Survey and rescue crews need to carry up to 5 kg of supplies over ground that no vehicle can cross. They want a heavy-lift quadcopter with 13-inch propellers, flown through its own camera. It takes off from on top of its load and lands empty on bare ground. It works outdoors in dry weather. We expect to sell 3,000 a year.

Crews keep their present equipment, and the aircraft must accept it:

- Battery pack: eight lithium cells, 29.6 V (33.6 V full), 8 Ah, 1.15 kg, about 60 x 55 x 160 mm. Its XT90 plug may carry 45 A lasting and 90 A for 10 s.
- Load slings: two webbing straps, 20 mm wide.
- Radio: 915 MHz control and 5.8 GHz analogue video, from a camera 19 mm wide.

Crashes happen. A blow on one motor should cost an arm, and leave the rest of the frame fit to fly.

| Target | Value |
|---|---|
| Payload | 5 kg |
| Hover with 5 kg | 7 min or more |
| Power in that hover | 1,400 W at most |
| Lift for 10 s | 1.5 times the loaded weight or more |
| Frame load at each rotor | 39 N upward |
| Mass without battery | 950 g |
| Space swept, propellers turning | within 800 x 800 mm |
| Camera tilt, set by hand | level to 35 degrees up |
| Blow on one motor, from any side | only the arm is lost |
| Air temperature | -10 to 40 °C |
| Works cost without battery | 450 dollars at most |

# The design

**What 5 kg asks of each rotor**

Aircraft, pack and load come to about 7.3 kg, or 72 N: 18 N a rotor. The frame case is 39 N on one rotor. The other case is a crash, where the arm must yield before the plates that hold it.

**How far apart the rotors stand**

| Choice | Taken | Alternative | Why it loses |
|---|---|---|---|
| Rotor spacing | 368 mm, arms 260 mm | 470 mm, which fills the 800 mm square | arms of 332 mm raise the moment at the clamp 1.4 times |
| Arms | round tubes | flat arms cut with the plate | a 15 x 2.1 mm bar of the tube's section has 12 mm⁴ against 806, and a bent arm costs the plate |
| Plates | 7075-T6 sheet | 2.5 mm carbon laminate | about the same mass and several times stiffer in bending, but too dear for the cost aim |
| Drive | direct | reduction gear | the motor already suits the propeller's speed |

The 330 mm discs pass each other by 38 mm and sweep 698 mm square. The pack lies lengthwise on top, level with the propellers; its corners stay 20 mm from the discs. The load hangs below, from four slots in the bottom plate, 21 x 3 mm for the two 20 mm slings. There are no legs: the aircraft lies on its belly's screw heads. The motor mounts clear level ground by only 3 mm, so landing on bare ground is still to be tested.

**Rotor drive: needed against given**

| | Needed | Given |
|---|---|---|
| Torque, loaded hover | 0.37 N m at 5,800 rpm (estimate) | 0.45 N m lasting |
| Torque at 39 N | 0.37 x 39/18 = 0.80 N m at 8,500 rpm | 0.90 N m peak |
| Pack current, loaded hover | 40 A | 45 A lasting |

Four rotors at 0.37 N m and 607 rad/s take 900 W. With about a quarter lost in motors and controller, the pack gives 1,180 W, or 40 A. At the plug's 90 A, lift grows to 72 x (90/40)^(2/3) = 124 N, 1.7 times the weight. The controller must hold the current to the plug's limits. Each motor has two 5 x 11 x 5 mm ball bearings; a clip under the lower one takes the thrust.

**An arm that bends before its plates tear**

The tube is 15 mm across with a 0.7 mm wall. At 39 N it sees 39 x 162.5 / 107 = 59 MPa at the clamp's mouth. Sideways it folds at 143 mm³ x 500 MPa = 72 N m, or 441 N at the motor. Each plate takes about half, 220 N. At most, the outer screw then bears:

- top plate, 1.2 mm: 220 x 197 / 29.5 = 1.5 kN, or 410 MPa on the hole;
- bottom plate, 1.5 mm: 220 x 197 / 22.3 = 1.94 kN, or 430 MPa.

7075-T6 bears about 690 MPa before the hole yields. The bottom plate is thicker because its outer screw has the shorter lever and it carries the payload. A thicker tube would raise these loads.

The motor leads run inside the tube, so no screw may cross it. A cast clamp holds the root over 30 mm, and a cast mount the tip over 22 mm, each pinched across a slit, by one screw at the root and two at the tip. At each end one screw tip fills a reamed hole in one wall and sets the motor upright. The pinch screws take only 0.4 N m, about 670 N of pull, to spare the thin tube and the cast sockets.

**Arm vibration**

The tube gives about 1 mm at 39 N, 40 N/mm. With some 165 g at the tip its first mode is just under 80 Hz, and lower with the give of the plates. Rotors turn at about 54 Hz in empty hover and 97 Hz loaded, so they cross it, and with about 2.5 kg of load, or less as the plates give, they hover on it. The propellers must be balanced, and are reamed to centre on the plain shank of the shaft.

**What fits in 25 mm**

Standard 25 mm spacers set the gap. The speed controller and flight controller stand on silicone grommets, and their screws end 1.5 mm under the top plate. Two finned sinks stand beside the upper board. The 19 mm camera sits between two upright plates in the nose; a curved slot in each lets it tilt from 0 to 40 degrees, and the notched top plate clears the lens. The 5.8 GHz video transmitter and 915 MHz receiver lie in the tail.

**Leads and the battery plug**

Three 16 AWG leads run through each arm. Two 10 AWG leads go from the speed controller up through the top plate to the XT90, which sits in a soft tail holder. A tie keeps pull off the soldered pads. The holder keys the plug's polarity and carries both antennas. The small harnesses all differ in their number of ways, so none fits another's socket. There is no main fuse or switch; pulling the plug isolates.

**Materials and processes at 3,000 aircraft a year**

| Piece | Material | Process | What it asks of the shape |
|---|---|---|---|
| Top, bottom and camera plates | 7075-T6 | routed sheet, anodised | rounded inner corners, reliefs beside tabs |
| Arm tube | 7075-T6 | sawn, drilled, reamed | both pin holes made in one jig |
| Root clamp, motor mount | A380 | die-cast, machined | draft, one slide for the socket |
| Propellers | PA6-GF30 | injection-moulded, reamed | cored hub |
| Tail holder | TPU | injection-moulded | lips soft enough to strip off |
| Battery pad | EPDM | die-cut | flat strip |
| Heat sink | 6063-T6 | extruded, sawn, milled | constant section |

At 12,000 clamps and 12,000 mounts a year, casting repays its dies; milling each from solid takes far longer a piece and works against the cost aim. Carbon tubes would save about 13 g in all and be stiffer, but lose on cost too. The speed controller and flight controller are FR4 boards made for this aircraft. Motors, camera, radios, plug, strap, spacers and fasteners are bought.

**Assembly and service**

1. Build each arm with its motor, draw the leads through, and close the pinch screws on a flat jig.
2. Fit spacers, tail holder and radios to the bottom plate.
3. Drop each clamp's pegs in and fit three screws from below. The arm now holds without the top plate.
4. Fit the speed controller, solder the motor leads, and bond on the heat sinks.
5. Add flight controller and camera.
6. Pass the XT90 through the top plate, hook the plate under the tail holder, lower it, and screw it down.
7. Press the plug into its pocket and tie its leads. Propellers go on last.

Changing an arm is a bench job, because its leads are soldered.

**Check against the brief**

| Target | Verdict |
|---|---|
| Payload 5 kg | to be tested; hover needs 0.37 of 0.45 N m |
| Hover 7 min | to be tested; 8 Ah x 0.9 / 40 A = 11 min |
| Power 1,400 W | to be tested; 1,180 W estimated |
| Lift 1.5 times | to be tested; 1.7 estimated |
| 39 N at each rotor | to be tested; tube 59 MPa, plates estimated under 160 MPa |
| Mass 950 g | missed: about 1,150 g with propellers and leads, of which the motors are 443 g |
| 800 mm square | met: 698 mm |
| Camera tilt | met: 0 to 40 degrees |
| Only the arm is lost | missed: sideways the tube folds before the plates tear, by calculation (the cast clamp is still to be tested), but a vertical blow dents the plates before the tube bends (estimate); a blow along the arm isn't worked out |
| -10 to 40 °C | to be tested, above all the speed controller at 40 °C |
| 450 dollars | not costed, which must be done before release; served by aluminium in place of carbon, and by the castings |

The thin plates' weakness in vertical bending is the price of choosing metal at this mass. The other weak spots are the arm's first mode within the rotors' speed range, which makes balancing a required step, and the missing main fuse.

Still to be done. The model that follows has none of it yet, and all four points hold up its release:

1. Put a fuse in the plus lead, close behind the XT90. It must carry 45 A lasting and 90 A for 10 s, so that it never opens in flight, and open on a short; its type has to be chosen and tested, and adds a little mass.
2. Thicken both plates until the tube bends first under a vertical blow too. The thickness has to be worked out, for a blow along the arm as well, and proved by blows on a motor; it adds mass.
3. Ask the buyer whether 1,150 g, and what points 1, 2 and 4 add, can be accepted: lighter tubes would save only 13 g.
4. Work out what imbalance an arm bears while hovering at its first mode, and set the propellers' balancing limit by it. If that limit can't be held, the arm must be made stiffer.

design.py (build123d, millimetres) builds the pieces and their assembly, and ends with product, the parts list, where each made piece names the folder of its shop programs. Its other words: bodies: what moves as one, the first standing still; joins: how the copies of a body hold; joints: a tree, each at 0 in the pose drawn; holds_by: the pair that keeps a setting, or hand, or load; flexible: thin and springy; stops: copies that meet at the end of a range; cables: drawn only; order: each copy with the way it comes from, and how far; show: about six seconds of the product at work; yearly: how many are made in a year; spec: the ratings, loads, sizes and flows of such a product; drives: what moves each axis; tools: tool points with their payload; balances: it walks, flies, swims or balances. Part 1 of 2:

FILE: design.py
"""Nose toward +y."""

import math

from build123d import *


# ---- Layout
WHEELBASE = 520
ARM = WHEELBASE / 2
ARMS = {"front right": 45, "front left": 135, "rear left": 225, "rear right": 315}
SPIN = {"front right": 1, "front left": -1, "rear left": 1, "rear right": -1}  # 1: anticlockwise from above
BLADE_AT = {"front right": 29, "front left": 29, "rear left": 94, "rear right": 92.5}
TOP_T, BOTTOM_T, GAP = 1.2, 1.5, 25
HEAD_H, TUBE_RISE = 1.65, 13  # ISO 7380 M3; the tubes' axis over the deck
Z_BELLY = HEAD_H  # it has no legs, and lies on the button heads of its belly
Z_DECK = Z_BELLY + BOTTOM_T
Z_ROOF = Z_DECK + GAP
Z_TOP = Z_ROOF + TOP_T
Z_TUBE, Z_CAMERA = Z_DECK + TUBE_RISE, Z_DECK + GAP / 2
M3, M3_CLEAR, M3_CORE, M2, M2_CLEAR = 3, 3.2, 2.5, 2, 2.2
CENTRE_MIN = (Align.CENTER, Align.CENTER, Align.MIN)

WAIST, SHOULDER_Y = 45, 60.5
EAR_END, EAR_HALF, EAR_ROOT_HALF, EAR_STEP = 98.5, 11.25, 13.5, 70
NOSE_Y, NOSE_HALF, NOSE_ROOT_HALF = 88.5, 23, 24
NOTCH_Y, NOTCH_HALF, NOTCH_MOUTH_HALF = 81, 11.5, 13.5
TAIL_Y, TAIL_HALF, TAIL_TAPER_Y, TAIL_END_HALF = -124.5, 22.7, -101, 16
CORNER_R, WINDOW_R = 2, 1.5
ROOT_POSTS, ROOT_PAIR, ROOT_OUTER = (44.8, 55.7), [(62.7, 7), (62.7, -7)], (92.2, 0)  # the five screws of an ear, along and across the arm
ROOT_FOOT, ROOT_PEGS, PEG_D, PEG_H, PEG_HOLE = (85, -4.4), [(68.5, 7), (95, -3.2)], 2.4, 2, 2.6  # the clamp's third screw and its pegs in the bottom plate
NOSE_POST, WAIST_POST, TAIL_POST = (18, 83.5), (18.4, -102.4), (9.25, -119.5)
NOSE_SLOT_W, NOSE_WINDOW, NOSE_WINDOW_Y = 6, (19, 9), 56
VENT_APEX, VENT_EAVES, VENT_BASE, VENT_HALF = 6.5, 15.5, 23.5, 9
STRAP_SLOT_X, STRAP_SLOT = 33, (4.5, 24)
TAIL_SLOT, TAIL_SLOT_AT = (8.5, 24), (11.7, -72)
LEAD_WINDOW_Y, LEAD_WINDOW_L, LEAD_WINDOW_HALVES = -100.5, 12.5, (10.6, 11.5)  # its rear is a little wider, so that the soldered XT90 passes
SPARE_HOLE, SPARE_HOLE_D, TIE_HOLE, TIE_HOLE_D = (12, 48), 3.5, (14.8, 56), 2
TAB_Y, TAB_L, TAB_SLOT_W = 67, 7, 2.1
PLUG_WINDOW, VTX_WINDOW, PIN_WINDOW_D, AIR_WINDOW, AIR_WINDOW_Y = (36, 14), (12, 22), 6.2, (32, 14), -53
PAYLOAD_SLOT, PAYLOAD_SLOT_AT = (3, 21), (36, 13.5)  # for two 20 mm straps
PAD, PAD_Y = (51, 18.5, 3), 35  # thick enough to keep the pack off the screw heads

# ---- Arms
TUBE_D, TUBE_WALL = 15, 0.7
PIN_HOLE, PIN_SEAT, END_ROOM = 3.02, 12.5, 0.3  # at each end a screw's tip fills a reamed hole in the wall and clocks the tube, clear of the leads
CLAMP_START, CLAMP_SHOULDER, CLAMP_END, CLAMP_D, CLAMP_WIRE_BORE = 65.3, 67.5, 97.5, 18.4, 10
CLAMP_POST_D, CLAMP_RIB, CLAMP_BOSS_D, CLAMP_DRAFT = 6.5, 3, 6.6, 1
CLAMP_PIN, CLAMP_SLIT_END, CLAMP_LUG_START, CLAMP_PINCH, POST_THREAD, FOOT_THREAD = 71.5, 76, 81.5, 92, 7, 4.3
SEAT_R, SEAT_DROP, SEAT_T, SEAT_PAD_R, SEAT_HOLE = 19.5, 5.5, 4, 16.5, 11.5
SEAT_WINDOW_D, SEAT_WINDOW_AT, SEAT_RELIEF, SEAT_RIM_T, SEAT_HUB_R = 7.5, 11.9, 0.5, 1.8, 13.2
SOCKET_D, SOCKET_MOUTH, SOCKET_END, SOCKET_DEPTH, SOCKET_PLAY, WIRE_BORE = 19, 54, 28, 22, 0.06, 12
PIN_AT, PIN_BOSS_D = 45.5, 7.5
LUG_HALF, LUG_DROP, LUG_END, SLIT_W, SLIT_END = 5.5, TUBE_RISE, 36, 2, 33.5
PINCH_AT, PINCH_DROP, PINCH_SPOT_D, PINCH_FACE = (49.5, 40.5), 10, 6, 4.9
RIB_T, RIB_TOE, CAST_DRAFT, CORE_TAPER, LEAD_IN = 2.2, (-16, 14), 1.5, 0.5, 0.4
TUBE_START, TUBE_END = CLAMP_SHOULDER + END_ROOM, ARM - SOCKET_MOUTH + SOCKET_DEPTH - END_ROOM
TUBE_L = TUBE_END - TUBE_START
Z_SEAT = Z_TUBE - SEAT_DROP

# ---- Motor: outrunner 3215, 12 teeth, 14 magnets; heights from its mounting face
MOTOR_D, MOTOR_H, MOTOR_PCD, SHAFT_D, SHAFT_TOP = 38, 30, 19, 5, 50
FOOT_D, FOOT_H, POST_D, POST_H = 32, 4, 14, 25
STATOR_D, STATOR_Z, STATOR_H, YOKE_D, TEETH, TOOTH_W, SHOE_T = 32, 8, 15, 18, 12, 2.4, 1.1
COIL_OVER, POLES, MAGNET_W, AIR_GAP, FLUX_T, FLUX_Z, FLUX_TOP = 2.4, 14, 6, 0.3, 1, 5, 24.5
BEARING_D, BEARING_W, BEARING_ZS = 11, 5, (1.5, 20)  # bearing 685
COLLAR_D, COLLAR_H = 6.8, 0.8  # the nut draws propeller and bell against this collar of the shaft
SPOKES, SPOKE_W, PROP_SEAT_D = 6, 2.6, 16
MOTOR_HOLES = [(MOTOR_PCD / 2 * math.cos(math.radians(a)), MOTOR_PCD / 2 * math.sin(math.radians(a))) for a in range(45, 360, 90)]

# ---- Propeller 13 x 8, three blades
PROP_D, BLADES, HUB_D, HUB_H, HUB_BORE, HUB_DRAFT = 330, 3, 22, 12, 5.02, 0.55
HUB_WALL, HUB_BOSS_D, HUB_RIB, HUB_POCKETS = 2.4, 10, 2, 6
BLADE_Z, BLADE_EDGE, BLADE_NOSE, BLADE_CAMBER = 6, 0.7, 0.25, 0.035
BLADE = [  # radius, leading edge, trailing edge, angle, thickness
    (7, 5.8, -7, 21, 4.2), (18, 6.4, -9.2, 24, 4.1), (31, 7.3, -12.3, 24, 3.8), (45, 8.3, -14.6, 22.5, 3.4),
    (60, 8.9, -15.8, 21, 3), (75, 9.2, -15.6, 19.5, 2.7), (90, 9.1, -14.4, 18, 2.4), (106, 8.5, -12.7, 16.5, 2.1),
    (122, 7.7, -10.8, 14.8, 1.8), (138, 6.8, -8.2, 13.2, 1.55), (150, 6, -6.5, 12.2, 1.35), (158, 5.3, -5.3, 11.6, 1.2),
    (162.5, 4.3, -4.5, 11.3, 1.1), (PROP_D / 2, 2, -3, 11.1, 1)]

# ---- Camera: 19 mm micro size, M2 side threads, M12 lens
CAMERA_W, CAMERA_L, CAMERA_Y, CAMERA_TILT, CAMERA_RANGE, CAMERA_LOCK = 19, 10, 77, 15, (0, 40), 5.5
LENS = [(6.9, 5), (6.9, 7), (7.6, 7), (7.6, 8.5), (5, 9.5), (5, 15), (6.7, 16), (6.7, 20.4), (6.3, 20.8)]  # radius, distance from the pivot
CHEEK_T, CHEEK_Y, CHEEK_RELIEF, WASHER_T = 2, (59.5, 84), 2.2, 0.5
CHEEK_H = GAP + 0.08  # a little over the spacers, so the plates nip it
CHEEK_X = (CAMERA_W + CHEEK_T) / 2

# ---- Boards: M3 on the 30.5 mm stack pattern
STACK, STACK_HOLE, BOARD_T, NUT_H = 30.5, 4, 1.6, 2.4
GROMMET_D, GROMMET_FLANGE = 6.4, 3
GROMMET_H = 2 * GROMMET_FLANGE + BOARD_T
Z_ESC = Z_DECK + NUT_H + GROMMET_FLANGE
Z_FC = Z_ESC + GROMMET_H
ESC_SIZE, ESC_CORNER, FC_SIZE, FC_CORNER = (70, 52), 2, 41, 4
ESC_TAB, ESC_EAR = (27.4, -40.5), (15, 54)  # the rear tab's corner; each front ear's inner corner
PHASE_X, PHASE_YS, PHASE_HOLE = 32.4, (4.2, 12.4, 20.6), 1.8
FET_X, FET_BODY = 25.8, (5.9, 5.2, 1)
BATTERY_PAD, BATTERY_HOLE = (7, -32), 3.6
CAPACITOR_X, CAPACITOR_YS = 21.2, (-33.2, 33.2, 46.7)  # six hybrid polymer cans 10 x 12.5 stand on the speed controller
SINK_X, SINK_W, SINK_L, SINK_H, SINK_BASE, SINK_FIN, SINK_FINS = 25.5, 8.4, 49, 14, 1.2, 0.9, 3
SINK_BED, USB_WAY = 1.3, (14, 4.3)  # the thermal pad's height; the gap in the fins for the flight controller's USB plug: width, floor
SOCKET_PITCH, SOCKET_L, SOCKET_H, SOCKET_GRIP = 1, 4.25, 2.9, 0.04  # JST SH, side entry
SOCKETS = {  # ways, board height, middle of the mouth, way it faces; each lead has its own number of ways, so none fits another's socket
    "speed controller": (8, Z_ESC, (0, 25), 0), "stack": (8, Z_FC, (-4.6, 19.5), 0), "camera": (3, Z_FC, (6.6, 19.5), 0),
    "transmitter": (5, Z_FC, (-5.5, -19.5), 180), "receiver": (4, Z_FC, (5.5, -19.5), 180)}
SOCKET_WAYS = sorted({ways for ways, *_ in SOCKETS.values()})
VTX_SIZE, VTX_Y, VTX_HOLES, VTX_FOOT, VTX_FINS = (34, 28, 8), -79, 20, 3, 8
PIGTAIL_Y, PIGTAIL_Z, PIGTAIL_PLUG_L = -73.3, Z_DECK + 6, 19
RECEIVER, RECEIVER_AT, RECEIVER_BARE = (11, 17, 4), (4, -104), (4, 1.4)  # its front end stands out of the sleeve: length, height
UFL_D, UFL_H, UFL_AT = 2, 1.2, (-2.5, 6.5)  # U.FL socket
SIGNAL_D, LEAD_D, BATTERY_LEAD_D = 0.8, 2.7, 5.4  # silicone wire, 28, 16 and 10 AWG

# ---- Tail: holder from the middle between its two posts on the deck
POST_OD, SLEEVE_D, HOLDER_HALF, HOLDER_WALL, HOLDER_DRAFT = 6, 9.6, 13.6, 2.6, 0.6
HOLDER_BACK, HOLDER_END, HOLDER_LIP, HOLDER_NOTCH, LEAD_CHANNEL = -5.3, -27, -3.3, 10, 13.6
HOLDER_GROOVE = GAP + TOP_T + 0.2  # the underside of its lips over the top plate
LEAD_FLOOR = HOLDER_GROOVE + 2.7
PLUG_W, PLUG_T, PLUG_L, PLUG_CAP, PLUG_CAP_W, PLUG_PINS, PLUG_GRIP = 21, 10.2, 27, 7, 15, 11, 0.2  # XT90
PLUG_AT, PLUG_TILT = (-14, LEAD_FLOOR + 5.6), 35
PLUG_LIP_T, PLUG_LIP_L, PLUG_LIP_GAP = 2.2, 15, 18.4  # two lips lie over the plug's edges, and part toward its mouth
SHELF_L, SHELF_W = 21, 19  # it runs on under the plug
TIE_W, TIE_T, TIE_HEAD, TIE_HALF, TIE_Y = 2.5, 1, (5, 4.7, 3.6), 5.6, -10  # lashes the leads behind the plug's cap, and takes the pull off the battery pads
SMA_D, SMA_PITCH, SMA_L, SMA_MATE, SMA_AF, SMA_FLANGE, SMA_NUT_H = 6.35, 0.706, 11, 4.5, 8, 2, 1.8  # SMA bulkhead jack, 1/4-36
SMA_Y, SMA_Z, SMA_WALL_Z, SMA_RIB, SMA_GRIP = -23.4, 14, 7, 13.5, 0.1  # its flange lies in a hexagon pocket of the rear wall
DIPOLE_AT, DIPOLE_SPAN, DIPOLE_BAR, DIPOLE_SEAT, DIPOLE_THROAT = (-21.5, 4), 140, (3.8, 35), 3.4, 2.6
STALK_D, STALK_L, STALK_RISE, STALK_CAP = 3.6, 82, 15, (13, 17)

# ---- Strap
STRAP_W, STRAP_T, LOOP_HALF, LOOP_H, BUCKLE_X, BUCKLE_PITCH, BUCKLE_WIRE = 22, 1.2, 43, 48, -7.5, 7, 2.4
STRAP_SLOPE, LOOP_FOOT_R = 32.5, 16  # where it rises through the slots


def on_arm(along, across, angle=45):
    """A point given along and across an arm, in plan."""
    c, s = math.cos(math.radians(angle)), math.sin(math.radians(angle))
    return (along * c - across * s, along * s + across * c)


def both_sides(*points):
    return [(side * x, y) for x, y in points for side in (1, -1)]


def square(size, y=0):
    return both_sides((size / 2, y + size / 2), (size / 2, y - size / 2))


def on_arms(*points):
    return [on_arm(*p, a) for a in ARMS.values() for p in points]


BODY_POSTS = on_arms(*[(r, 0) for r in ROOT_POSTS]) + both_sides(NOSE_POST, WAIST_POST)
TAIL_POSTS = both_sides(TAIL_POST)


# ---------------------------------------------------------------- plates
def plate_blank():
    """What both plates share: outline, camera notch, tab slots and screw holes."""
    ear = [(WAIST, WAIST - EAR_ROOT_HALF * math.sqrt(2)), on_arm(EAR_STEP, -EAR_ROOT_HALF), on_arm(EAR_STEP + 3, -EAR_HALF),
           on_arm(EAR_END, -EAR_HALF), on_arm(EAR_END, EAR_HALF), (SHOULDER_Y - EAR_HALF * math.sqrt(2), SHOULDER_Y)]
    nose = [(NOSE_ROOT_HALF, SHOULDER_Y), (NOSE_HALF, NOSE_Y), (NOTCH_MOUTH_HALF, NOSE_Y), (NOTCH_HALF, NOTCH_Y)]
    tail = [(TAIL_END_HALF, TAIL_Y), (TAIL_HALF, TAIL_TAPER_Y), (TAIL_HALF, -SHOULDER_Y)]
    right = tail + [(x, -y) for x, y in reversed(ear)] + ear + nose
    with BuildSketch() as blank:
        Polygon(*right, *[(-x, y) for x, y in reversed(right)], align=None)
        fillet(blank.vertices(), CORNER_R)
        with Locations(*both_sides((CHEEK_X, TAB_Y))):
            SlotCenterToCenter(TAB_L - 0.6, TAB_SLOT_W, rotation=90, mode=Mode.SUBTRACT)
        with Locations(*on_arms(*ROOT_PAIR), *BODY_POSTS, *TAIL_POSTS):
            Circle(M3_CLEAR / 2, mode=Mode.SUBTRACT)
    return blank.sketch


def rounded_polygon(points, radius):
    with BuildSketch() as shape:
        Polygon(*points, align=None)
        fillet(shape.vertices(), radius)
    return shape.sketch


def plate_vent():
    """One of the four windows at the rotor centre; the webs between them run from arm to arm."""
    return rounded_polygon([(VENT_APEX, 0), (VENT_EAVES, -VENT_HALF), (VENT_BASE, -VENT_HALF), (VENT_BASE, VENT_HALF), (VENT_EAVES, VENT_HALF)], WINDOW_R)


def make_top_plate():
    front, rear = LEAD_WINDOW_HALVES
    y0, y1 = LEAD_WINDOW_Y - LEAD_WINDOW_L / 2, LEAD_WINDOW_Y + LEAD_WINDOW_L / 2
    lead_window = rounded_polygon([(-rear, y0), (rear, y0), (front, y1), (-front, y1)], WINDOW_R)
    blank, vent = plate_blank(), plate_vent()
    with BuildPart() as plate:
        with BuildSketch():
            add(blank)
            with Locations((0, NOSE_WINDOW_Y)):
                RectangleRounded(*NOSE_WINDOW, WINDOW_R, mode=Mode.SUBTRACT)
                Rectangle(NOSE_SLOT_W, NOSE_Y - NOSE_WINDOW_Y, align=(Align.CENTER, Align.MIN), mode=Mode.SUBTRACT)
            with PolarLocations(0, 4):
                add(vent, mode=Mode.SUBTRACT)
            add(lead_window, mode=Mode.SUBTRACT)
            with Locations(*both_sides((STRAP_SLOT_X, 0))):
                RectangleRounded(*STRAP_SLOT, WINDOW_R, mode=Mode.SUBTRACT)
            with Locations(*both_sides(TAIL_SLOT_AT)):
                RectangleRounded(*TAIL_SLOT, WINDOW_R, mode=Mode.SUBTRACT)
            with GridLocations(2 * SPARE_HOLE[0], 2 * SPARE_HOLE[1], 2, 2):
                Circle(SPARE_HOLE_D / 2, mode=Mode.SUBTRACT)
            with Locations(*both_sides(TIE_HOLE)):
                Circle(TIE_HOLE_D / 2, mode=Mode.SUBTRACT)
            with Locations(*on_arms(ROOT_OUTER)):
                Circle(M3_CLEAR / 2, mode=Mode.SUBTRACT)
        extrude(amount=TOP_T)
    return plate.part


def make_bottom_plate():
    blank, vent = plate_blank(), plate_vent()
    with BuildPart() as plate:
        with BuildSketch():
            add(blank)
            with PolarLocations(0, 4):  # they lighten the plate and let air to the speed controller's underside
                add(vent, mode=Mode.SUBTRACT)
            with Locations((0, TAB_Y + 3)):
                RectangleRounded(NOSE_SLOT_W, 12, WINDOW_R, mode=Mode.SUBTRACT)
            with GridLocations(2 * PAYLOAD_SLOT_AT[0], 2 * PAYLOAD_SLOT_AT[1], 2, 2):  # the payload's straps go through these and round the edge
                SlotOverall(PAYLOAD_SLOT[1], PAYLOAD_SLOT[0], rotation=90, mode=Mode.SUBTRACT)
            with Locations((0, PAD_Y)):  # a finger reaches the stack's plugs
                RectangleRounded(*PLUG_WINDOW, 2 * CORNER_R, mode=Mode.SUBTRACT)
            with Locations((0, VTX_Y)):  # air for the transmitter
                RectangleRounded(*VTX_WINDOW, 2 * CORNER_R, mode=Mode.SUBTRACT)
            with Locations((0, AIR_WINDOW_Y)):  # the stack's warm air leaves behind it
                RectangleRounded(*AIR_WINDOW, 2 * CORNER_R, mode=Mode.SUBTRACT)
            with Locations(*on_arms((CLAMP_PIN, 0))):  # for the heads of the clamps' pin screws
                Circle(PIN_WINDOW_D / 2, mode=Mode.SUBTRACT)
            with Locations(*on_arms(*ROOT_PEGS)):
                Circle(PEG_HOLE / 2, mode=Mode.SUBTRACT)
            with Locations(*on_arms(ROOT_FOOT), *square(STACK), *square(VTX_HOLES, VTX_Y)):
                Circle(M3_CLEAR / 2, mode=Mode.SUBTRACT)
        extrude(amount=BOTTOM_T)
    return plate.part


def make_camera_plate():
    """Lies flat, with the camera's pivot at the origin, x forward and y up."""
    rear, front = (y - CAMERA_Y for y in CHEEK_Y)
    tab = TAB_Y - CAMERA_Y
    with BuildPart() as plate:
        with BuildSketch():
            with Locations(((rear + front) / 2, 0)):
                RectangleRounded(front - rear, CHEEK_H, CORNER_R)
            with Locations((tab, 0)):
                Rectangle(TAB_L, GAP + 2 * TOP_T)
                with GridLocations(TAB_L + CHEEK_RELIEF, CHEEK_H, 2, 2):  # the cutter's reliefs beside the tabs
                    Circle(CHEEK_RELIEF / 2, mode=Mode.SUBTRACT)
            with Locations((tab - 0.5, 0)):
                RectangleRounded(8, 14, 3, mode=Mode.SUBTRACT)
            Circle(M2_CLEAR / 2, mode=Mode.SUBTRACT)
            with BuildLine() as sweep_of_lock:  # its ends stop the tilt; it curves away from the nose post, so a key reaches the screw
                CenterArc((0, 0), CAMERA_LOCK, CAMERA_RANGE[0] + 91, CAMERA_RANGE[1] - CAMERA_RANGE[0] - 2)
            SlotArc(sweep_of_lock.edge(), M2_CLEAR, mode=Mode.SUBTRACT)
        extrude(amount=CHEEK_T)
    return plate.part


def make_battery_pad():
    with BuildPart() as pad:
        with BuildSketch():
            RectangleRounded(PAD[0], PAD[1], 0.5)
        extrude(amount=PAD[2])
    return pad.part


# ---------------------------------------------------------------- arms
def make_arm_tube():
    """Along x from its inner end."""
    with BuildPart() as tube:
        with BuildSketch(Plane.YZ):
            Circle(TUBE_D / 2)
            Circle(TUBE_D / 2 - TUBE_WALL, mode=Mode.SUBTRACT)
        extrude(amount=TUBE_L)
        with Locations(Location((CLAMP_PIN - TUBE_START, 0, 0), (180, 0, 0)), (ARM - PIN_AT - TUBE_START, 0, 0)):  # both lie deep in the sockets, where the tube hardly bends
            Cylinder(PIN_HOLE / 2, TUBE_D, align=CENTRE_MIN, mode=Mode.SUBTRACT)
    return tube.part


def socket_bore(mouth, shoulder, end, d, wire_bore, lead_in=0):
    """A tube's seat along x, with its shoulder and the narrower way on, which keeps the leads off the tube's edge. Without a lead-in it is as cast."""
    entry = [(mouth, d / 2 + lead_in), (mouth + math.copysign(lead_in, shoulder - mouth), d / 2)] if lead_in else [(mouth, d / 2 + CORE_TAPER)]
    with BuildPart() as bore:
        with BuildSketch():
            Polygon((mouth, 0), (end, 0), (end, wire_bore / 2 - 0.3), (shoulder, wire_bore / 2 - 0.1), (shoulder, d / 2), *reversed(entry), align=None)
        revolve(axis=Axis.X)
    return bore.part


def socket_slit(start, stop):
    """Parts the lug under a socket."""
    with BuildPart() as slit:
        with BuildSketch(Plane.XY.offset(-LUG_DROP)):
            with Locations(((start + stop) / 2, 0)):
                SlotOverall(abs(stop - start), SLIT_W + 0.3)
        extrude(amount=LUG_DROP - WIRE_BORE / 2, taper=CAST_DRAFT)
    return slit.part


def pinch_hole():
    """Across the slit: thread in the far lug, clearance and spot face in the near one."""
    with BuildPart() as hole:
        with Locations(Location((0, 0, -PINCH_DROP), (-90, 0, 0))):
            Cylinder(M3 / 2, SOCKET_D)
            Cylinder(M3_CLEAR / 2, SOCKET_D / 2, align=CENTRE_MIN)
            with Locations((0, 0, PINCH_FACE)):
                Cylinder(PINCH_SPOT_D / 2, SOCKET_D / 2, align=CENTRE_MIN)
    return hole.part


def clamp_casting():
    """The root clamp's outside as cast. x runs out from the rotor centre along the tube's axis"""
    r, top, lean = CLAMP_D / 2, GAP - TUBE_RISE, math.tan(math.radians(CAST_DRAFT))
    with BuildPart() as clamp:
        with BuildSketch(Plane.YZ.offset(CLAMP_START)):
            Circle(r)
        extrude(amount=CLAMP_END - CLAMP_START)
        for way in (1, -1):
            split(bisect_by=Plane((CLAMP_START + 0.01, 0, 0), z_dir=(1, 0, way * lean)))
        with BuildSketch() as posts:  # two posts from plate to plate, each on a rib
            with Locations(*ROOT_PAIR):
                Circle(CLAMP_POST_D / 2)
            for x, y in ROOT_PAIR:
                SlotCenterPoint(((x + ROOT_PEGS[0][0]) / 2, y), (x, y), CLAMP_RIB)
        extrude(posts.sketch, amount=top, taper=CLAMP_DRAFT)
        extrude(posts.sketch, amount=-TUBE_RISE, taper=CLAMP_DRAFT)
        for at, z0, z1 in ((ROOT_OUTER, r / 2, top), ((CLAMP_PIN, 0), -r / 2, -PIN_SEAT), (ROOT_FOOT, -r / 2, -TUBE_RISE)):
            with BuildSketch(Plane.XY.offset(z0)):
                with Locations(at):
                    Circle(CLAMP_BOSS_D / 2)
            extrude(amount=z1 - z0, taper=CAST_DRAFT)
        with BuildSketch(Plane.XY.offset(-r / 2)):
            with Locations((CLAMP_LUG_START, 0)):
                RectangleRounded(CLAMP_END - CLAMP_LUG_START - 0.3, 2 * LUG_HALF, 1, align=(Align.MIN, Align.CENTER))
        extrude(amount=r / 2 - LUG_DROP, taper=CAST_DRAFT)
        add(socket_slit(CLAMP_SLIT_END, CLAMP_END + SLIT_W), mode=Mode.SUBTRACT)
        with BuildSketch(Plane.XY.offset(-TUBE_RISE)):
            with Locations(*ROOT_PEGS):
                Circle(PEG_D / 2)
        extrude(amount=-PEG_H, taper=3)
        chamfer(clamp.edges().group_by(Axis.Z)[0], LEAD_IN)
    return clamp.part


def clamp_bore(d, lead_in=0):
    return socket_bore(CLAMP_END, CLAMP_SHOULDER, CLAMP_START, d, CLAMP_WIRE_BORE, lead_in)


def make_root_clamp():
    """Pinches the tube's inner end, and is screwed to each plate by itself: no screw crosses the leads' way."""
    casting, bore, top = clamp_casting(), clamp_bore(TUBE_D + SOCKET_PLAY, LEAD_IN), GAP - TUBE_RISE
    with BuildPart() as clamp:
        add(casting)
        add(bore, mode=Mode.SUBTRACT)
        with Locations(*ROOT_PAIR):
            Cylinder(M3_CORE / 2, 2 * GAP, mode=Mode.SUBTRACT)
        with Locations(*[(x, y, z) for x, y in ROOT_PAIR for z in (top, -TUBE_RISE)]):
            Cylinder(M3 / 2, 2 * POST_THREAD, mode=Mode.SUBTRACT)
        with Locations(ROOT_OUTER, Location((CLAMP_PIN, 0, 0), (180, 0, 0))):
            Cylinder(M3 / 2, GAP, align=CENTRE_MIN, mode=Mode.SUBTRACT)
        with Locations((*ROOT_FOOT, -TUBE_RISE)):
            Cylinder(M3 / 2, FOOT_THREAD, align=CENTRE_MIN, mode=Mode.SUBTRACT)
            Cylinder(M3_CORE / 2, FOOT_THREAD + 0.8, align=CENTRE_MIN, mode=Mode.SUBTRACT)
        with Locations((CLAMP_PINCH, 0)):
            add(pinch_hole(), mode=Mode.SUBTRACT)
    return clamp.part


def mount_casting():
    """The motor mount's outside as cast. The motor's axis is z, the tube lies along -x."""
    r, floor = SOCKET_D / 2, -SEAT_DROP - SEAT_RELIEF
    neck = (-SOCKET_END - 1, r - 0.3)
    turn = math.atan2(neck[1], neck[0]) - math.acos(SEAT_R / math.hypot(*neck))
    flank = (SEAT_R * math.cos(turn), SEAT_R * math.sin(turn))
    with BuildPart() as mount:
        with BuildSketch(Plane.XY.offset(floor)):
            with BuildLine():
                Polyline(flank, neck, (neck[0] - 2, 0), (neck[0], -neck[1]), (flank[0], -flank[1]))
                ThreePointArc((flank[0], -flank[1]), (SEAT_R, 0), flank)
            make_face()
        extrude(amount=-SEAT_RIM_T, taper=CAST_DRAFT)
        with BuildSketch(Plane.XY.offset(floor - SEAT_RIM_T)):  # full thickness only round the screws and back to the socket
            Circle(SEAT_HUB_R)
            Rectangle(SOCKET_END + 1, SOCKET_D - 1.5, align=(Align.MAX, Align.CENTER))
        extrude(amount=SEAT_RELIEF + SEAT_RIM_T - SEAT_T, taper=CAST_DRAFT)
        with BuildSketch(Plane.XY.offset(floor)):
            Circle(SEAT_PAD_R)
        extrude(amount=SEAT_RELIEF, taper=30)
        with BuildPart():  # socket, with a sloping end
            with BuildSketch(Plane.YZ.offset(-SOCKET_MOUTH)):
                Circle(r)
            extrude(amount=SOCKET_MOUTH - SOCKET_END + 4)
            with BuildSketch():  # the heel that carries the seat
                with Locations((1 - SLIT_END, 0)):
                    RectangleRounded(10, SOCKET_D - 0.1, 1.5, align=(Align.MIN, Align.CENTER))
            extrude(amount=-SEAT_DROP - SEAT_T + 0.1, taper=CAST_DRAFT)
            split(bisect_by=Plane((-SOCKET_END, 0, 0), z_dir=(-1, 0, -0.2)))
        with BuildPart():  # ribs along both flanks
            root = (-SOCKET_END - 2, r - 1.5)
            with BuildSketch(Plane.XY.offset(floor)):
                for side in (1, -1):
                    a, b = Vector(root[0], side * root[1]), Vector(RIB_TOE[0], side * RIB_TOE[1])
                    SlotCenterPoint((a + b) / 2, b, RIB_T)
            extrude(amount=r, taper=CAST_DRAFT)
            split(bisect_by=Plane((RIB_TOE[0], 0, floor + 1.2), z_dir=(-0.55, 0, -1)))
        with BuildSketch(Plane.XY.offset(-r / 2)):
            with Locations((-(SOCKET_MOUTH + LUG_END) / 2 + 0.15, 0)):
                RectangleRounded(SOCKET_MOUTH - LUG_END - 0.3, 2 * LUG_HALF, 1)
        extrude(amount=r / 2 - LUG_DROP, taper=CAST_DRAFT)
        with BuildSketch(Plane.XY.offset(r / 2)):
            with Locations((-PIN_AT, 0)):
                Circle(PIN_BOSS_D / 2 + 0.3)
        extrude(amount=PIN_SEAT - r / 2, taper=3)
        with BuildSketch(Plane.XY.offset(-SEAT_DROP)):  # air for the windings
            with PolarLocations(SEAT_WINDOW_AT, 3, -90, 270):
                Circle(SEAT_WINDOW_D / 2)
            Circle(SEAT_HOLE / 2)
        extrude(amount=-SEAT_T, taper=CAST_DRAFT, mode=Mode.SUBTRACT)
        add(socket_slit(-SOCKET_MOUTH - SLIT_W, -SLIT_END), mode=Mode.SUBTRACT)
    return mount.part


def mount_bore(d, lead_in=0):
    return socket_bore(-SOCKET_MOUTH, SOCKET_DEPTH - SOCKET_MOUTH, 4 - SOCKET_END, d, WIRE_BORE, lead_in)


def make_motor_mount():
    casting, bore = mount_casting(), mount_bore(TUBE_D + SOCKET_PLAY, LEAD_IN)
    with BuildPart() as mount:
        add(casting)
        add(bore, mode=Mode.SUBTRACT)
        with Locations(*[(x, y, -SEAT_DROP) for x, y in MOTOR_HOLES]):
            Cylinder(M3_CLEAR / 2, 3 * SEAT_T, mode=Mode.SUBTRACT)
        with Locations((-PIN_AT, 0, 0)):
            Cylinder(M3 / 2, SOCKET_D, align=CENTRE_MIN, mode=Mode.SUBTRACT)
        with Locations(*[(-x, 0) for x in PINCH_AT]):
            add(pinch_hole(), mode=Mode.SUBTRACT)
    return mount.part


# ---------------------------------------------------------------- propellers
def blade_line(row, t, face=0):
    """A point of a blade's section, t from leading to trailing edge: on its back (1), mean line (0) or face (-1)."""
    radius, lead, trail, angle, thick = row
    chord = lead - trail
    z = BLADE_Z + chord * (math.tan(math.radians(angle)) * (0.5 - t) + BLADE_CAMBER * (4 * t * (1 - t) - 0.5))
    if face:
        z += face * (BLADE_EDGE + (thick - BLADE_EDGE) * 2.6 * math.sqrt(t) * (1 - t)) / 2
    return (lead - t * chord, z)


def make_propeller_ccw():
    steps = (0, 0.06, 0.18, 0.35, 0.55, 0.78, 1)
    with BuildPart() as blade:
        for row in BLADE:
            with BuildSketch(Plane.YZ.offset(row[0])):
                with BuildLine():
                    back = Spline(*[blade_line(row, t, 1) for t in steps])
                    face = Spline(*[blade_line(row, t, -1) for t in steps])
                    over = BLADE_NOSE / (row[1] - row[2])  # both edges are bevelled toward the mould's parting
                    Polyline(back @ 0, blade_line(row, -over), face @ 0)
                    Polyline(back @ 1, blade_line(row, 1 + over), face @ 1)
                make_face()
        loft()
    with BuildPart() as propeller:
        with BuildSketch():
            Circle(HUB_D / 2)
        extrude(amount=HUB_H, taper=HUB_DRAFT)
        fillet(propeller.edges().group_by(Axis.Z)[-1], 0.6)
        with PolarLocations(0, BLADES):
            add(blade.part)
        with BuildPart(mode=Mode.SUBTRACT):  # the hub is cored out from below
            with BuildSketch(Plane.XZ) as ring:
                with Locations(((HUB_BOSS_D / 2 + HUB_D / 2 - HUB_WALL) / 2, 0)):
                    Trapezoid(HUB_D / 2 - HUB_WALL - HUB_BOSS_D / 2, HUB_H - HUB_WALL, 89, align=(Align.CENTER, Align.MIN))
                fillet(ring.vertices().group_by(Axis.Y)[-1], 0.6)
            revolve(axis=Axis.Z)
            for k in range(HUB_POCKETS // 2):
                with BuildSketch(Plane.YZ.rotated((0, 0, k * 360 / HUB_POCKETS))):
                    Trapezoid(HUB_RIB, HUB_H, 91, align=(Align.CENTER, Align.MIN))
                extrude(amount=HUB_D, both=True, mode=Mode.SUBTRACT)
        Cylinder(HUB_BORE / 2, HUB_H, align=CENTRE_MIN, mode=Mode.SUBTRACT)  # reamed: it centres on the plain shank of the M5 shaft
    return propeller.part


def make_propeller_cw():
    other = make_propeller_ccw()
    with BuildPart() as propeller:
        add(mirror(other, about=Plane.XZ, mode=Mode.PRIVATE))
    return propeller.part


# ---------------------------------------------------------------- tail holder
def plug_plane(offset=0):
    """Across the battery plug: x to the side, y along it toward the leads, z out of its upper face."""
    tilt = math.radians(PLUG_TILT)
    return Plane((0, *PLUG_AT), x_dir=(1, 0, 0), z_dir=(0, math.sin(tilt), math.cos(tilt))).offset(offset)


def by_plug(along, out):
    """y and z of a point so far along the plug from its cap, and so far out toward its upper face."""
    return tuple(plug_plane().from_local_coords((0, -along, out)))[1:]


def plug_section(w, t, cut):
    """As on every XT90, the square side is plus and the chamfered side minus: plus lies on the right."""
    return [(w / 2, t / 2), (cut - w / 2, t / 2), (-w / 2, t / 2 - cut), (-w / 2, cut - t / 2), (cut - w / 2, -t / 2), (w / 2, -t / 2)]


def plug_body(length, grip=0):
    """The XT90's outside, along -y from the cap's end; narrower by grip a side, it is the plug's pocket."""
    with BuildPart() as body:
        for y, w in ((0, PLUG_CAP_W), (PLUG_CAP, PLUG_W), (length, PLUG_W)):
            with BuildSketch(Plane.XZ.offset(y)):
                Polygon(*plug_section(w - 2 * grip, PLUG_T, 2), align=None)
        loft(ruled=True)
    return body.part


def holder_underside():
    """The room under the plug's shelf, less the wall that carries the antenna's jack."""
    front, under = HOLDER_BACK - HOLDER_WALL, -PLUG_T / 2 - HOLDER_WALL
    knee = by_plug((HOLDER_GROOVE - by_plug(0, under)[1]) / math.sin(math.radians(PLUG_TILT)), under)
    far = by_plug(2 * SHELF_L, under)
    with BuildPart() as room:
        with BuildSketch():
            with Locations((0, front)):
                Rectangle(2 * (HOLDER_HALF - HOLDER_WALL), 30, align=(Align.CENTER, Align.MAX))
        extrude(amount=2 * GAP, taper=HOLDER_DRAFT)
        with BuildSketch(Plane.YZ):
            Polygon((far[0], 0), (0, 0), (0, HOLDER_GROOVE), knee, far, align=None)
        extrude(amount=HOLDER_HALF, both=True, mode=Mode.INTERSECT)
        with BuildSketch(Plane.XY.offset(SMA_WALL_Z)):
            with Locations((0, SMA_Y - HOLDER_WALL + 0.1)):
                Rectangle(2 * HOLDER_HALF, HOLDER_WALL - 0.4, align=(Align.CENTER, Align.MIN))
                Rectangle(SMA_RIB, HOLDER_WALL + SMA_FLANGE - 0.2, align=(Align.CENTER, Align.MIN))
        extrude(amount=2 * GAP, taper=-HOLDER_DRAFT, mode=Mode.SUBTRACT)
    return room.part


def holder_notch():
    """The jack and both coaxial leads go in between the sleeves."""
    with BuildPart() as notch:
        with BuildSketch():
            with Locations((0, HOLDER_BACK - HOLDER_WALL - 1)):
                Trapezoid(HOLDER_NOTCH, 2 * SLEEVE_D, 91, align=(Align.CENTER, Align.MIN))
        extrude(amount=HOLDER_GROOVE)
    return notch.part


def jack_pocket(length):
    """The hole for the SMA jack, and so much of the hexagon that keys its flange."""
    with BuildPart() as pocket:
        with BuildSketch(Plane.XZ.offset(-SMA_Y)):
            with Locations((0, SMA_Z)):
                RegularPolygon((SMA_AF - SMA_GRIP) / 2, 6, major_radius=False, rotation=30)
        extrude(amount=-length)
        with Locations(Location((0, SMA_Y, SMA_Z), (90, 0, 0))):
            Cylinder(SMA_D / 2 + 0.05, HOLDER_WALL + 0.2, align=CENTRE_MIN)
    return pocket.part


def make_tail_holder():
    top, under = PLUG_T / 2 + PLUG_LIP_T, -PLUG_T / 2 - HOLDER_WALL
    crest, shelf = by_plug(PLUG_LIP_L, top), [by_plug(along, out) for along, out in ((0, under), (0, -PLUG_T / 2), (SHELF_L, -PLUG_T / 2), (SHELF_L, under))]
    underside, notch, pocket = holder_underside(), holder_notch(), plug_plane().location * plug_body(2 * PLUG_L, PLUG_GRIP)
    with BuildPart() as channel:  # for the leads, and on between the lips
        with BuildSketch(Plane.XY.offset(LEAD_FLOOR)):
            right = [(PLUG_LIP_GAP / 2, 2 * HOLDER_END), (PLUG_LIP_GAP / 2 - 0.2, crest[0] - 2), (LEAD_CHANNEL / 2, by_plug(0, top)[0] - 2), (LEAD_CHANNEL / 2, 0)]
            Polygon(*right, *[(-x, y) for x, y in reversed(right)], align=None)
        extrude(amount=GAP, taper=-HOLDER_DRAFT)
        split(bisect_by=plug_plane(-PLUG_T / 2), keep=Keep.TOP)
        with BuildSketch(Plane.XY.offset(GAP)):
            with Locations((0, HOLDER_BACK)):
                Rectangle(LEAD_CHANNEL - 0.1, SLEEVE_D, align=(Align.CENTER, Align.MIN))
        extrude(amount=LEAD_FLOOR - GAP + 0.5, taper=-HOLDER_DRAFT)
    with BuildPart() as holder:
        with BuildSketch():
            with Locations((0, HOLDER_END / 2)):
                Rectangle(2 * HOLDER_HALF, -HOLDER_END)
            with Locations(*both_sides((TAIL_POST[0], 0))):
                Circle(SLEEVE_D / 2)
        extrude(amount=crest[1], taper=HOLDER_DRAFT)
        with BuildSketch(Plane.YZ) as side:  # it reaches over the top plate's end, and rises with the plug
            brow = by_plug((by_plug(0, top)[0] - HOLDER_LIP + 0.3) / math.cos(math.radians(PLUG_TILT)), top)
            heel = by_plug(PLUG_LIP_L, -PLUG_T / 2)
            Polygon((heel[0], 0), (SLEEVE_D, 0), (SLEEVE_D, GAP), (HOLDER_BACK, GAP), (HOLDER_BACK, HOLDER_GROOVE), (HOLDER_LIP, HOLDER_GROOVE + 0.1), brow, crest, heel, align=None)
            fillet([v for v in side.vertices() if v.Y > LEAD_FLOOR and v.X > HOLDER_END], 2)
        extrude(amount=2 * HOLDER_HALF, both=True, mode=Mode.INTERSECT)
        with BuildSketch(Plane.YZ):
            Polygon(*shelf, align=None)
        extrude(amount=SHELF_W / 2, both=True)
        add([underside, notch, channel.part, pocket, jack_pocket(2 * SMA_FLANGE)], mode=Mode.SUBTRACT)
        with Locations(*both_sides((TAIL_POST[0], 0))):
            Cylinder(POST_OD / 2, GAP, align=CENTRE_MIN, mode=Mode.SUBTRACT)
        with Locations(*[(x, y, HOLDER_GROOVE) for x, y in both_sides((TIE_HALF + TIE_T / 2, TIE_Y))]):
            Box(TIE_T + 0.2, TIE_W + 0.5, LEAD_FLOOR - HOLDER_GROOVE, align=CENTRE_MIN, mode=Mode.SUBTRACT)
        with BuildSketch(Plane.YZ):  # the T antenna snaps in from below, and both seats squeeze it
            y, z = DIPOLE_AT
            with Locations(DIPOLE_AT):
                Circle(DIPOLE_SEAT / 2)
            Polygon((y - DIPOLE_THROAT / 2 - 1, 0), (y + DIPOLE_THROAT / 2 + 1, 0), (y + DIPOLE_THROAT / 2, z - 1.6), (y + DIPOLE_THROAT / 2, z),
                    (y - DIPOLE_THROAT / 2, z), (y - DIPOLE_THROAT / 2, z - 1.6), align=None)
        extrude(amount=2 * HOLDER_HALF, both=True, mode=Mode.SUBTRACT)
    return holder.part


# ---------------------------------------------------------------- boards, bare
def esc_outline():
    (x, y), (tab_x, tab_y), (ear_x, ear_y) = (size / 2 for size in ESC_SIZE), ESC_TAB, ESC_EAR
    right = [(tab_x, tab_y), (tab_x, -y), (x, -y), (x, y), (tab_x, y), (tab_x, ear_y), (ear_x, ear_y), (ear_x, y)]
    return rounded_polygon(right + [(-x, y) for x, y in reversed(right)], ESC_CORNER)


def make_speed_controller():
    outline = esc_outline()
    with BuildPart() as board:
        with BuildSketch():
            add(outline)
            with Locations(*square(STACK)):
                Circle(STACK_HOLE / 2, mode=Mode.SUBTRACT)
            with Locations(*both_sides(*[(PHASE_X, end * y) for y in PHASE_YS for end in (1, -1)])):
                Circle(PHASE_HOLE / 2, mode=Mode.SUBTRACT)
            with Locations(*both_sides(BATTERY_PAD)):
                Circle(BATTERY_HOLE / 2, mode=Mode.SUBTRACT)
        extrude(amount=BOARD_T)
    return board.part


def fc_outline():
    return rounded_polygon([(x * FC_SIZE / 2, y * FC_SIZE / 2) for x, y in ((-1, -1), (1, -1), (1, 1), (-1, 1))], FC_CORNER)


def make_flight_controller():
    outline = fc_outline()
    with BuildPart() as board:
        with BuildSketch():
            add(outline)
            with Locations(*square(STACK)):
                Circle(STACK_HOLE / 2, mode=Mode.SUBTRACT)
        extrude(amount=BOARD_T)
    return board.part


def sink_section():
    """Across the heat sink, in x and z."""
    with BuildSketch() as section:
        Rectangle(SINK_W, SINK_BASE, align=(Align.CENTER, Align.MIN))
        with GridLocations((SINK_W - SINK_FIN) / (SINK_FINS - 1), 0, SINK_FINS, 1):
            Rectangle(SINK_FIN, SINK_H, align=(Align.CENTER, Align.MIN))
    return section.sketch


def make_heat_sink():
    """Lies along y on one row of the speed controller's transistors"""
    section = sink_section()
    with BuildPart() as sink:
        with BuildSketch(Plane.XZ):
            add(section)
        extrude(amount=SINK_L / 2, both=True)
        with Locations((0, 0, USB_WAY[1])):
            Box(2 * SINK_W, USB_WAY[0], SINK_H, align=CENTRE_MIN, mode=Mode.SUBTRACT)
    return sink.part


def make_thermal_pad():
    """Fills the room round the transistors and bonds the heat sink to the board."""
    with BuildPart() as pad:
        Box(SINK_W, SINK_L, SINK_BED, align=CENTRE_MIN)
        with Locations(*[(FET_X - SINK_X, end * y) for y in PHASE_YS for end in (1, -1)]):
            Box(*FET_BODY, align=CENTRE_MIN, mode=Mode.SUBTRACT)
    return pad.part


# ---------------------------------------------------------------- the motor, bought as a unit
def turned(*profile, axis=Axis.Z):
    """A solid of revolution from (radius, height) corners."""
    with BuildPart() as part:
        with BuildSketch(Plane.XZ if axis == Axis.Z else Plane.XY):
            Polygon(*profile, align=None)
        revolve(axis=axis)
    return part.part


def make_motor_base():
    seat, (low, high) = BEARING_D / 2, BEARING_ZS
    post = turned((seat, 0), (POST_D / 2 + 1, 0), (POST_D / 2 + 1, STATOR_Z), (POST_D / 2, STATOR_Z), (POST_D / 2, POST_H), (seat, POST_H),
                  (seat, high), (seat - 0.6, high), (seat - 0.6, low + BEARING_W), (seat, low + BEARING_W))
    with BuildPart() as base:
        with BuildSketch():
            Circle(FOOT_D / 2)
            with PolarLocations(FOOT_D / 2 - 1, 4):
                Circle(6.4, mode=Mode.SUBTRACT)  # open between the four legs
            Circle(seat, mode=Mode.SUBTRACT)
        extrude(amount=FOOT_H)
        add(post)
        with Locations(*MOTOR_HOLES):
            Cylinder(M3 / 2, FOOT_H, align=CENTRE_MIN, mode=Mode.SUBTRACT)
    return base.part


def make_motor_stator():
    with BuildPart() as stator:
        with BuildSketch(Plane.XY.offset(STATOR_Z)):
            Circle(STATOR_D / 2)
            Circle(STATOR_D / 2 - SHOE_T, mode=Mode.SUBTRACT)
            with PolarLocations(STATOR_D / 2, TEETH, 180 / TEETH):
                Rectangle(4 * SHOE_T, 1.8, mode=Mode.SUBTRACT)
            with PolarLocations((YOKE_D + STATOR_D) / 4 - SHOE_T / 2, TEETH):
                Rectangle((STATOR_D - YOKE_D) / 2, TOOTH_W)
            Circle(YOKE_D / 2)
            Circle(POST_D / 2, mode=Mode.SUBTRACT)
        extrude(amount=STATOR_H)
    return stator.part


def make_motor_winding():
    r0, r1 = YOKE_D / 2 + 0.2, STATOR_D / 2 - SHOE_T - 0.5
    with BuildPart() as coil:
        for r in (r0, r1):
            with BuildSketch(Plane.YZ.offset(r)):
                with Locations((0, STATOR_Z + STATOR_H / 2)):
                    RectangleRounded(0.48 * r, STATOR_H + 2 * COIL_OVER, 1.8)
        loft()
        with Locations((r0, 0, STATOR_Z + STATOR_H / 2)):
            Box(STATOR_D, TOOTH_W, STATOR_H, mode=Mode.SUBTRACT)
    with BuildPart() as winding:
        with PolarLocations(0, TEETH):
            add(coil.part)
        with BuildSketch(Plane.XY.offset(FOOT_H + 0.6)):  # the links between the coils
            Circle(r1 - 0.6)
            Circle(r1 - 2.6, mode=Mode.SUBTRACT)
        extrude(amount=1.6)
        with Locations((-r1 + 1.5, 0, FOOT_H / 2 + 0.6)):  # sleeved joints to the three leads
            Box(4, 9, FOOT_H + 0.6)
    return winding.part


def make_motor_magnets():
    bore = MOTOR_D / 2 - FLUX_T
    with BuildPart() as magnets:
        with BuildSketch(Plane.XY.offset(STATOR_Z)):
            with PolarLocations(bore, POLES):
                Rectangle(2 * MAGNET_W, MAGNET_W)
            Circle(bore, mode=Mode.INTERSECT)
            Circle(STATOR_D / 2 + AIR_GAP, mode=Mode.SUBTRACT)
        extrude(amount=STATOR_H)
        with BuildSketch(Plane.XY.offset(STATOR_Z)):  # the ring that spaces them
            Circle(bore - 0.2)
            Circle(bore - 1.2, mode=Mode.SUBTRACT)
        extrude(amount=-0.8)
    return magnets.part


def make_motor_flux_ring():
    r = MOTOR_D / 2
    return turned((r - FLUX_T, FLUX_Z), (r - 0.3, FLUX_Z), (r, FLUX_Z + 0.3), (r, FLUX_TOP), (r - FLUX_T, FLUX_TOP))

def make_motor_bell():
    r, lip, under = MOTOR_D / 2, MOTOR_D / 2 - FLUX_T, STATOR_Z + STATOR_H + COIL_OVER + 0.8
    cap = turned((SHAFT_D / 2, POST_H + COLLAR_H), (COLLAR_D / 2, POST_H + COLLAR_H), (6, under), (lip - 1.2, under), (lip - 1.2, STATOR_Z + STATOR_H), (lip, STATOR_Z + STATOR_H),
                 (lip, FLUX_TOP), (r, FLUX_TOP), (r, under + 0.6), (r - 1.2, under + 1.8), (PROP_SEAT_D / 2, MOTOR_H - 1.2), (PROP_SEAT_D / 2, MOTOR_H), (SHAFT_D / 2, MOTOR_H))
    with BuildPart() as bell:
        add(cap)
        with BuildSketch(Plane.XY.offset(under - 0.2)) as windows:
            Circle(lip - 1.4)
            Circle(PROP_SEAT_D / 2 + 0.8, mode=Mode.SUBTRACT)
            with PolarLocations(r / 2, SPOKES):
                Rectangle(r, SPOKE_W, mode=Mode.SUBTRACT)
            fillet(windows.vertices(), 1)
        extrude(amount=MOTOR_H - under, mode=Mode.SUBTRACT)
        with Locations((0, 0, MOTOR_H)):  # knurled seat, which drives the propeller
            with PolarLocations(PROP_SEAT_D / 2 - 1.5, 12):
                Box(4, 0.6, 0.6, rotation=(45, 0, 0), mode=Mode.SUBTRACT)
    return bell.part


def make_motor_shaft():
    r, groove = SHAFT_D / 2, BEARING_ZS[0]
    return turned((0, 0), (r, 0), (r, groove - 0.75), (2, groove - 0.75), (2, groove), (r, groove),
                  (r, POST_H), (COLLAR_D / 2, POST_H), (COLLAR_D / 2, POST_H + COLLAR_H), (r, POST_H + COLLAR_H), (r, SHAFT_TOP - 0.5), (r - 0.5, SHAFT_TOP),
                  (0.9, SHAFT_TOP), (0.9, SHAFT_TOP - 6), (0, SHAFT_TOP - 6))


def make_motor_clip():
    with BuildPart() as clip:  # DIN 6799 size 4
        with BuildSketch(Plane.XY.offset(BEARING_ZS[0] - 0.7)):
            Circle(4.3)
            Circle(2, mode=Mode.SUBTRACT)
            Polygon((0, -1.4), (5, -2.6), (5, 2.6), (0, 1.4), align=None, mode=Mode.SUBTRACT)
        extrude(amount=0.7)
    return clip.part


def make_bearing_outer():
    r = BEARING_D / 2
    return turned((r - 0.8, 0), (r, 0), (r, BEARING_W), (r - 0.8, BEARING_W), (r - 0.8, BEARING_W - 0.3), (3.5, BEARING_W - 0.3), (3.5, 0.3), (r - 0.8, 0.3))


def make_bearing_inner():
    return turned((SHAFT_D / 2, 0), (3.45, 0), (3.45, BEARING_W), (SHAFT_D / 2, BEARING_W))


# ---------------------------------------------------------------- other bought units
def make_camera():
    """Looks along +y from its pivot."""
    lens = turned((0, CAMERA_L / 2), *LENS, (5.2, LENS[-1][1]), (5.2, LENS[-1][1] - 1.2), (0, LENS[-1][1] - 1.2), axis=Axis.Y)
    with BuildPart() as camera:
        Box(CAMERA_W, CAMERA_L, CAMERA_W)
        fillet(camera.edges().filter_by(Axis.Y), 1.5)
        add(lens)
        with Locations(*[Location((side * CAMERA_W / 2, 0, z), (0, 90, 0)) for side in (1, -1) for z in (0, CAMERA_LOCK)]):
            Cylinder(M2 / 2, 8, mode=Mode.SUBTRACT)
    return camera.part


def make_camera_glass():
    y = LENS[-1][1] - 1.2
    return turned((0, y), (5.2, y), (5.2, y + 0.3), (3, y + 0.9), (0, y + 1.1), axis=Axis.Y)


def make_camera_connector():
    with BuildPart() as connector:
        with Locations((0, -CAMERA_L / 2 - 2, 4)):
            Box(5, 4, 3)
    return connector.part


def make_transmitter():
    w, l, h = VTX_SIZE
    with BuildPart() as vtx:
        with BuildSketch(Plane.XY.offset(VTX_FOOT)):
            RectangleRounded(w, l, 2)
        extrude(amount=h)
        with Locations((0, 0, VTX_FOOT + h)):  # the heat sink's fins
            with GridLocations(0, l / (VTX_FINS + 1), 1, VTX_FINS):
                Box(w, 1.7, 6, mode=Mode.SUBTRACT)
        with Locations(*square(VTX_HOLES)):
            Cylinder(2.75, VTX_FOOT, align=CENTRE_MIN)
            Cylinder(M3 / 2, 5, align=CENTRE_MIN, mode=Mode.SUBTRACT)
        with Locations(Location((-w / 2, PIGTAIL_Y - VTX_Y, PIGTAIL_Z - Z_DECK), (0, 90, 0))):
            Cylinder(1.2, 6, mode=Mode.SUBTRACT)  # MMCX jack
    return vtx.part


def make_pigtail_plug():
    """MMCX plug in its sleeve; the lead leaves along +z."""
    return turned((0, -3), (1.21, -3), (1.21, 0), (1.8, 0), (1.8, 7), (1.4, 10), (1.3, PIGTAIL_PLUG_L), (0, PIGTAIL_PLUG_L))


def make_antenna_jack():
    """SMA bulkhead jack; its flange bears on z = 0, the thread points to -z."""
    with BuildPart() as jack:
        with BuildSketch():
            RegularPolygon(SMA_AF / 2, 6, major_radius=False, rotation=30)
        extrude(amount=SMA_FLANGE)
        Cylinder(1.8, 8, align=CENTRE_MIN)
        with Locations((0, 0, -SMA_L)):
            Cylinder(SMA_D / 2, SMA_L, align=CENTRE_MIN)
    return jack.part


def make_video_antenna():
    """From the face of its SMA nut along -y, then bent up."""
    rise, bend = math.radians(STALK_RISE), 30
    knee = Vector(0, -14 - bend * math.sin(rise), bend * (1 - math.cos(rise)))
    way = Vector(0, -math.cos(rise), math.sin(rise))
    with BuildPart() as antenna:
        with BuildLine():
            Line((0, -8, 0), (0, -14, 0))
            TangentArc((0, -14, 0), knee, tangent=(0, -1, 0))
            Line(knee, knee + way * STALK_L)
        with BuildSketch(Plane.XZ.offset(8)):
            Circle(STALK_D / 2)
        sweep()
        with BuildSketch(Plane.XZ):
            RegularPolygon(SMA_AF / 2, 6, major_radius=False)
        extrude(amount=8)
        with BuildSketch(Plane.XZ):
            Circle(SMA_D / 2)
        extrude(amount=SMA_MATE, mode=Mode.SUBTRACT)
        with BuildPart() as cap:
            with Locations(Plane(knee + way * STALK_L, z_dir=way)):
                Cylinder(STALK_CAP[0] / 2, STALK_CAP[1], align=CENTRE_MIN)
            fillet(cap.edges().filter_by(GeomType.CIRCLE), 3.5)
    return antenna.part


def make_control_antenna():
    """T dipole along z."""
    bar, end = DIPOLE_BAR[0] / 2, DIPOLE_SPAN / 2
    half = [(bar, DIPOLE_BAR[1] / 2 - 2), (0.8, DIPOLE_BAR[1] / 2 + 1), (0.8, end - 13), (1.5, end - 12), (1.5, end - 0.8), (0.8, end), (0, end)]
    return turned(*[(r, -z) for r, z in reversed(half)], *half)


def make_receiver():
    with BuildPart() as receiver:
        Box(*RECEIVER, align=CENTRE_MIN)
        fillet(receiver.edges().filter_by(Axis.Y), 1.2)
        with Locations((0, RECEIVER[1] / 2, RECEIVER_BARE[1])):
            Box(RECEIVER[0], 2 * RECEIVER_BARE[0], RECEIVER[2], align=CENTRE_MIN, mode=Mode.SUBTRACT)
        with Locations((*UFL_AT, RECEIVER_BARE[1])):
            Cylinder(UFL_D / 2, UFL_H, align=CENTRE_MIN)
    return receiver.part


def make_antenna_plug():
    """U.FL plug; its lead leaves along -x."""
    with BuildPart() as plug:
        Cylinder(1.4, 2, align=CENTRE_MIN)
        with Locations((-2, 0, 1.3)):
            Box(3, 1.6, 1.4)
        Cylinder(UFL_D / 2 - 0.01, UFL_H, align=CENTRE_MIN, mode=Mode.SUBTRACT)
    return plug.part


def make_battery_plug():
    """XT90 housing with its cap; the mouth looks along -y from the cap's end at the origin."""
    body = plug_body(PLUG_L)
    with BuildPart() as plug:
        add(body)
        with Locations(*[(0, -PLUG_CAP - 1 - 1.5 * k, side * PLUG_T / 2) for k in range(4) for side in (1, -1)]):  # grip ribs
            Box(PLUG_W - 6, 0.6, 0.5, mode=Mode.SUBTRACT)
        with BuildSketch(Plane.XZ.offset(PLUG_L)):
            Polygon(*plug_section(PLUG_W - 2, PLUG_T - 2, 1.5), align=None)
        extrude(amount=-11, mode=Mode.SUBTRACT)
        with BuildSketch(Plane.XZ.offset(PLUG_L)):
            with GridLocations(PLUG_PINS, 0, 2, 1):
                Circle(2.25)
        extrude(amount=PLUG_CAP - PLUG_L, mode=Mode.SUBTRACT)
    return plug.part


def make_plug_contact():
    return turned((0, -PLUG_L + 1), (1.6, -PLUG_L + 1), (2.25, -PLUG_L + 1.8), (2.25, -PLUG_CAP), (0, -PLUG_CAP), axis=Axis.Y)


def make_socket(ways):
    """JST SH socket, its mouth at the origin looking along +y."""
    with BuildPart() as socket:
        Box(ways * SOCKET_PITCH + 2, SOCKET_L, SOCKET_H, align=(Align.CENTER, Align.MAX, Align.MIN))
        with Locations((0, 0, 0.5)):
            Box(ways * SOCKET_PITCH + 0.8, 3, 1.9, align=(Align.CENTER, Align.MAX, Align.MIN), mode=Mode.SUBTRACT)
    return socket.part


def make_harness_plug(ways):
    with BuildPart() as plug:
        with Locations((0, 0, 0.5)):
            Box(ways * SOCKET_PITCH + 0.8 + SOCKET_GRIP, 3, 1.9, align=(Align.CENTER, Align.MAX, Align.MIN))
        with Locations((0, 0, 0.2)):
            Box(ways * SOCKET_PITCH + 2, 2, 2.6, align=(Align.CENTER, Align.MIN, Align.MIN))
    return plug.part


def make_strap():
    """The empty loop with its buckle, from the top plate's upper face. It crosses each slot at a slant and lies on both edges."""
    bend, under = STRAP_SLOT_X - STRAP_SLOT[0] / 2 + 0.5, -TOP_T - STRAP_T / 2
    slope = math.radians(STRAP_SLOPE)
    knee = under + (LOOP_HALF - bend) * math.tan(slope)
    eyes = [(BUCKLE_X + side * BUCKLE_PITCH / 2, LOOP_H + STRAP_T) for side in (1, -1)]
    with BuildPart() as strap:
        with BuildSketch(Plane.XZ):
            for grow, mode in ((STRAP_T / 2, Mode.ADD), (-STRAP_T / 2, Mode.SUBTRACT)):
                right = [(bend + grow * math.tan(slope / 2), under - grow), (LOOP_HALF + grow, knee - grow * math.tan(math.pi / 4 - slope / 2)), (LOOP_HALF + grow, LOOP_H + grow)]
                with BuildSketch(mode=mode) as loop:
                    Polygon(*right, *[(-u, v) for u, v in reversed(right)], align=None)
                    for (u, v), radius in zip(right, (1.1 + grow, LOOP_FOOT_R + grow, 24 + grow)):
                        fillet([c for c in loop.vertices() if math.dist((abs(c.X), c.Y), (u, v)) < 0.01], radius)
            with Locations((BUCKLE_X, LOOP_H)):
                Rectangle(BUCKLE_PITCH, 4 * STRAP_T, mode=Mode.SUBTRACT)
            with Locations(*eyes):
                Circle(BUCKLE_WIRE / 2 + STRAP_T)
            for (u, v), end in zip(eyes, (21, -21)):  # the hook-and-loop tongue, and the sewn end
                with Locations(((u + end) / 2, v)):
                    Rectangle(abs(end - u), STRAP_T + 0.2)
        extrude(amount=STRAP_W / 2, both=True)
        with BuildLine():
            FilletPolyline(*[(eyes[k][0], y * (STRAP_W / 2 + 2), eyes[k][1]) for k, y in ((0, -1), (0, 1), (1, 1), (1, -1))], radius=1.8, close=True)
        with BuildSketch(Plane((eyes[0][0], 0, eyes[0][1]), z_dir=(0, 1, 0))):
            Circle(BUCKLE_WIRE / 2)
        sweep()
    return strap.part


# ---------------------------------------------------------------- standard parts
def make_button_screw(length):
    with BuildPart() as screw:  # ISO 7380 M3
        with BuildSketch(Plane.XZ):
            with BuildLine():
                Polyline((1.2, HEAD_H), (0, HEAD_H), (0, -length), (1.15, -length), (1.5, 0.35 - length), (1.5, 0), (2.85, 0), (2.85, 0.25))
                RadiusArc((2.85, 0.25), (1.2, HEAD_H), -3.2)
            make_face()
        revolve(axis=Axis.Z)
        with BuildSketch(Plane.XY.offset(HEAD_H)):
            RegularPolygon(1, 6, major_radius=False)
        extrude(amount=-1.1, mode=Mode.SUBTRACT)
    return screw.part


def make_cap_screw(d, length):
    head, key = {2: (3.8, 1.5), 3: (5.5, 2.5)}[d]  # ISO 4762
    blank = turned((0, -length), (0.38 * d, -length), (d / 2, 0.12 * d - length), (d / 2, 0), (head / 2, 0), (head / 2, 0.9 * d), (head / 2 - 0.08 * d, d), (0, d))
    with BuildPart() as screw:
        add(blank)
        with BuildSketch(Plane.XY.offset(d)):
            RegularPolygon(key / 2, 6, major_radius=False)
        extrude(amount=-0.55 * d, mode=Mode.SUBTRACT)
    return screw.part
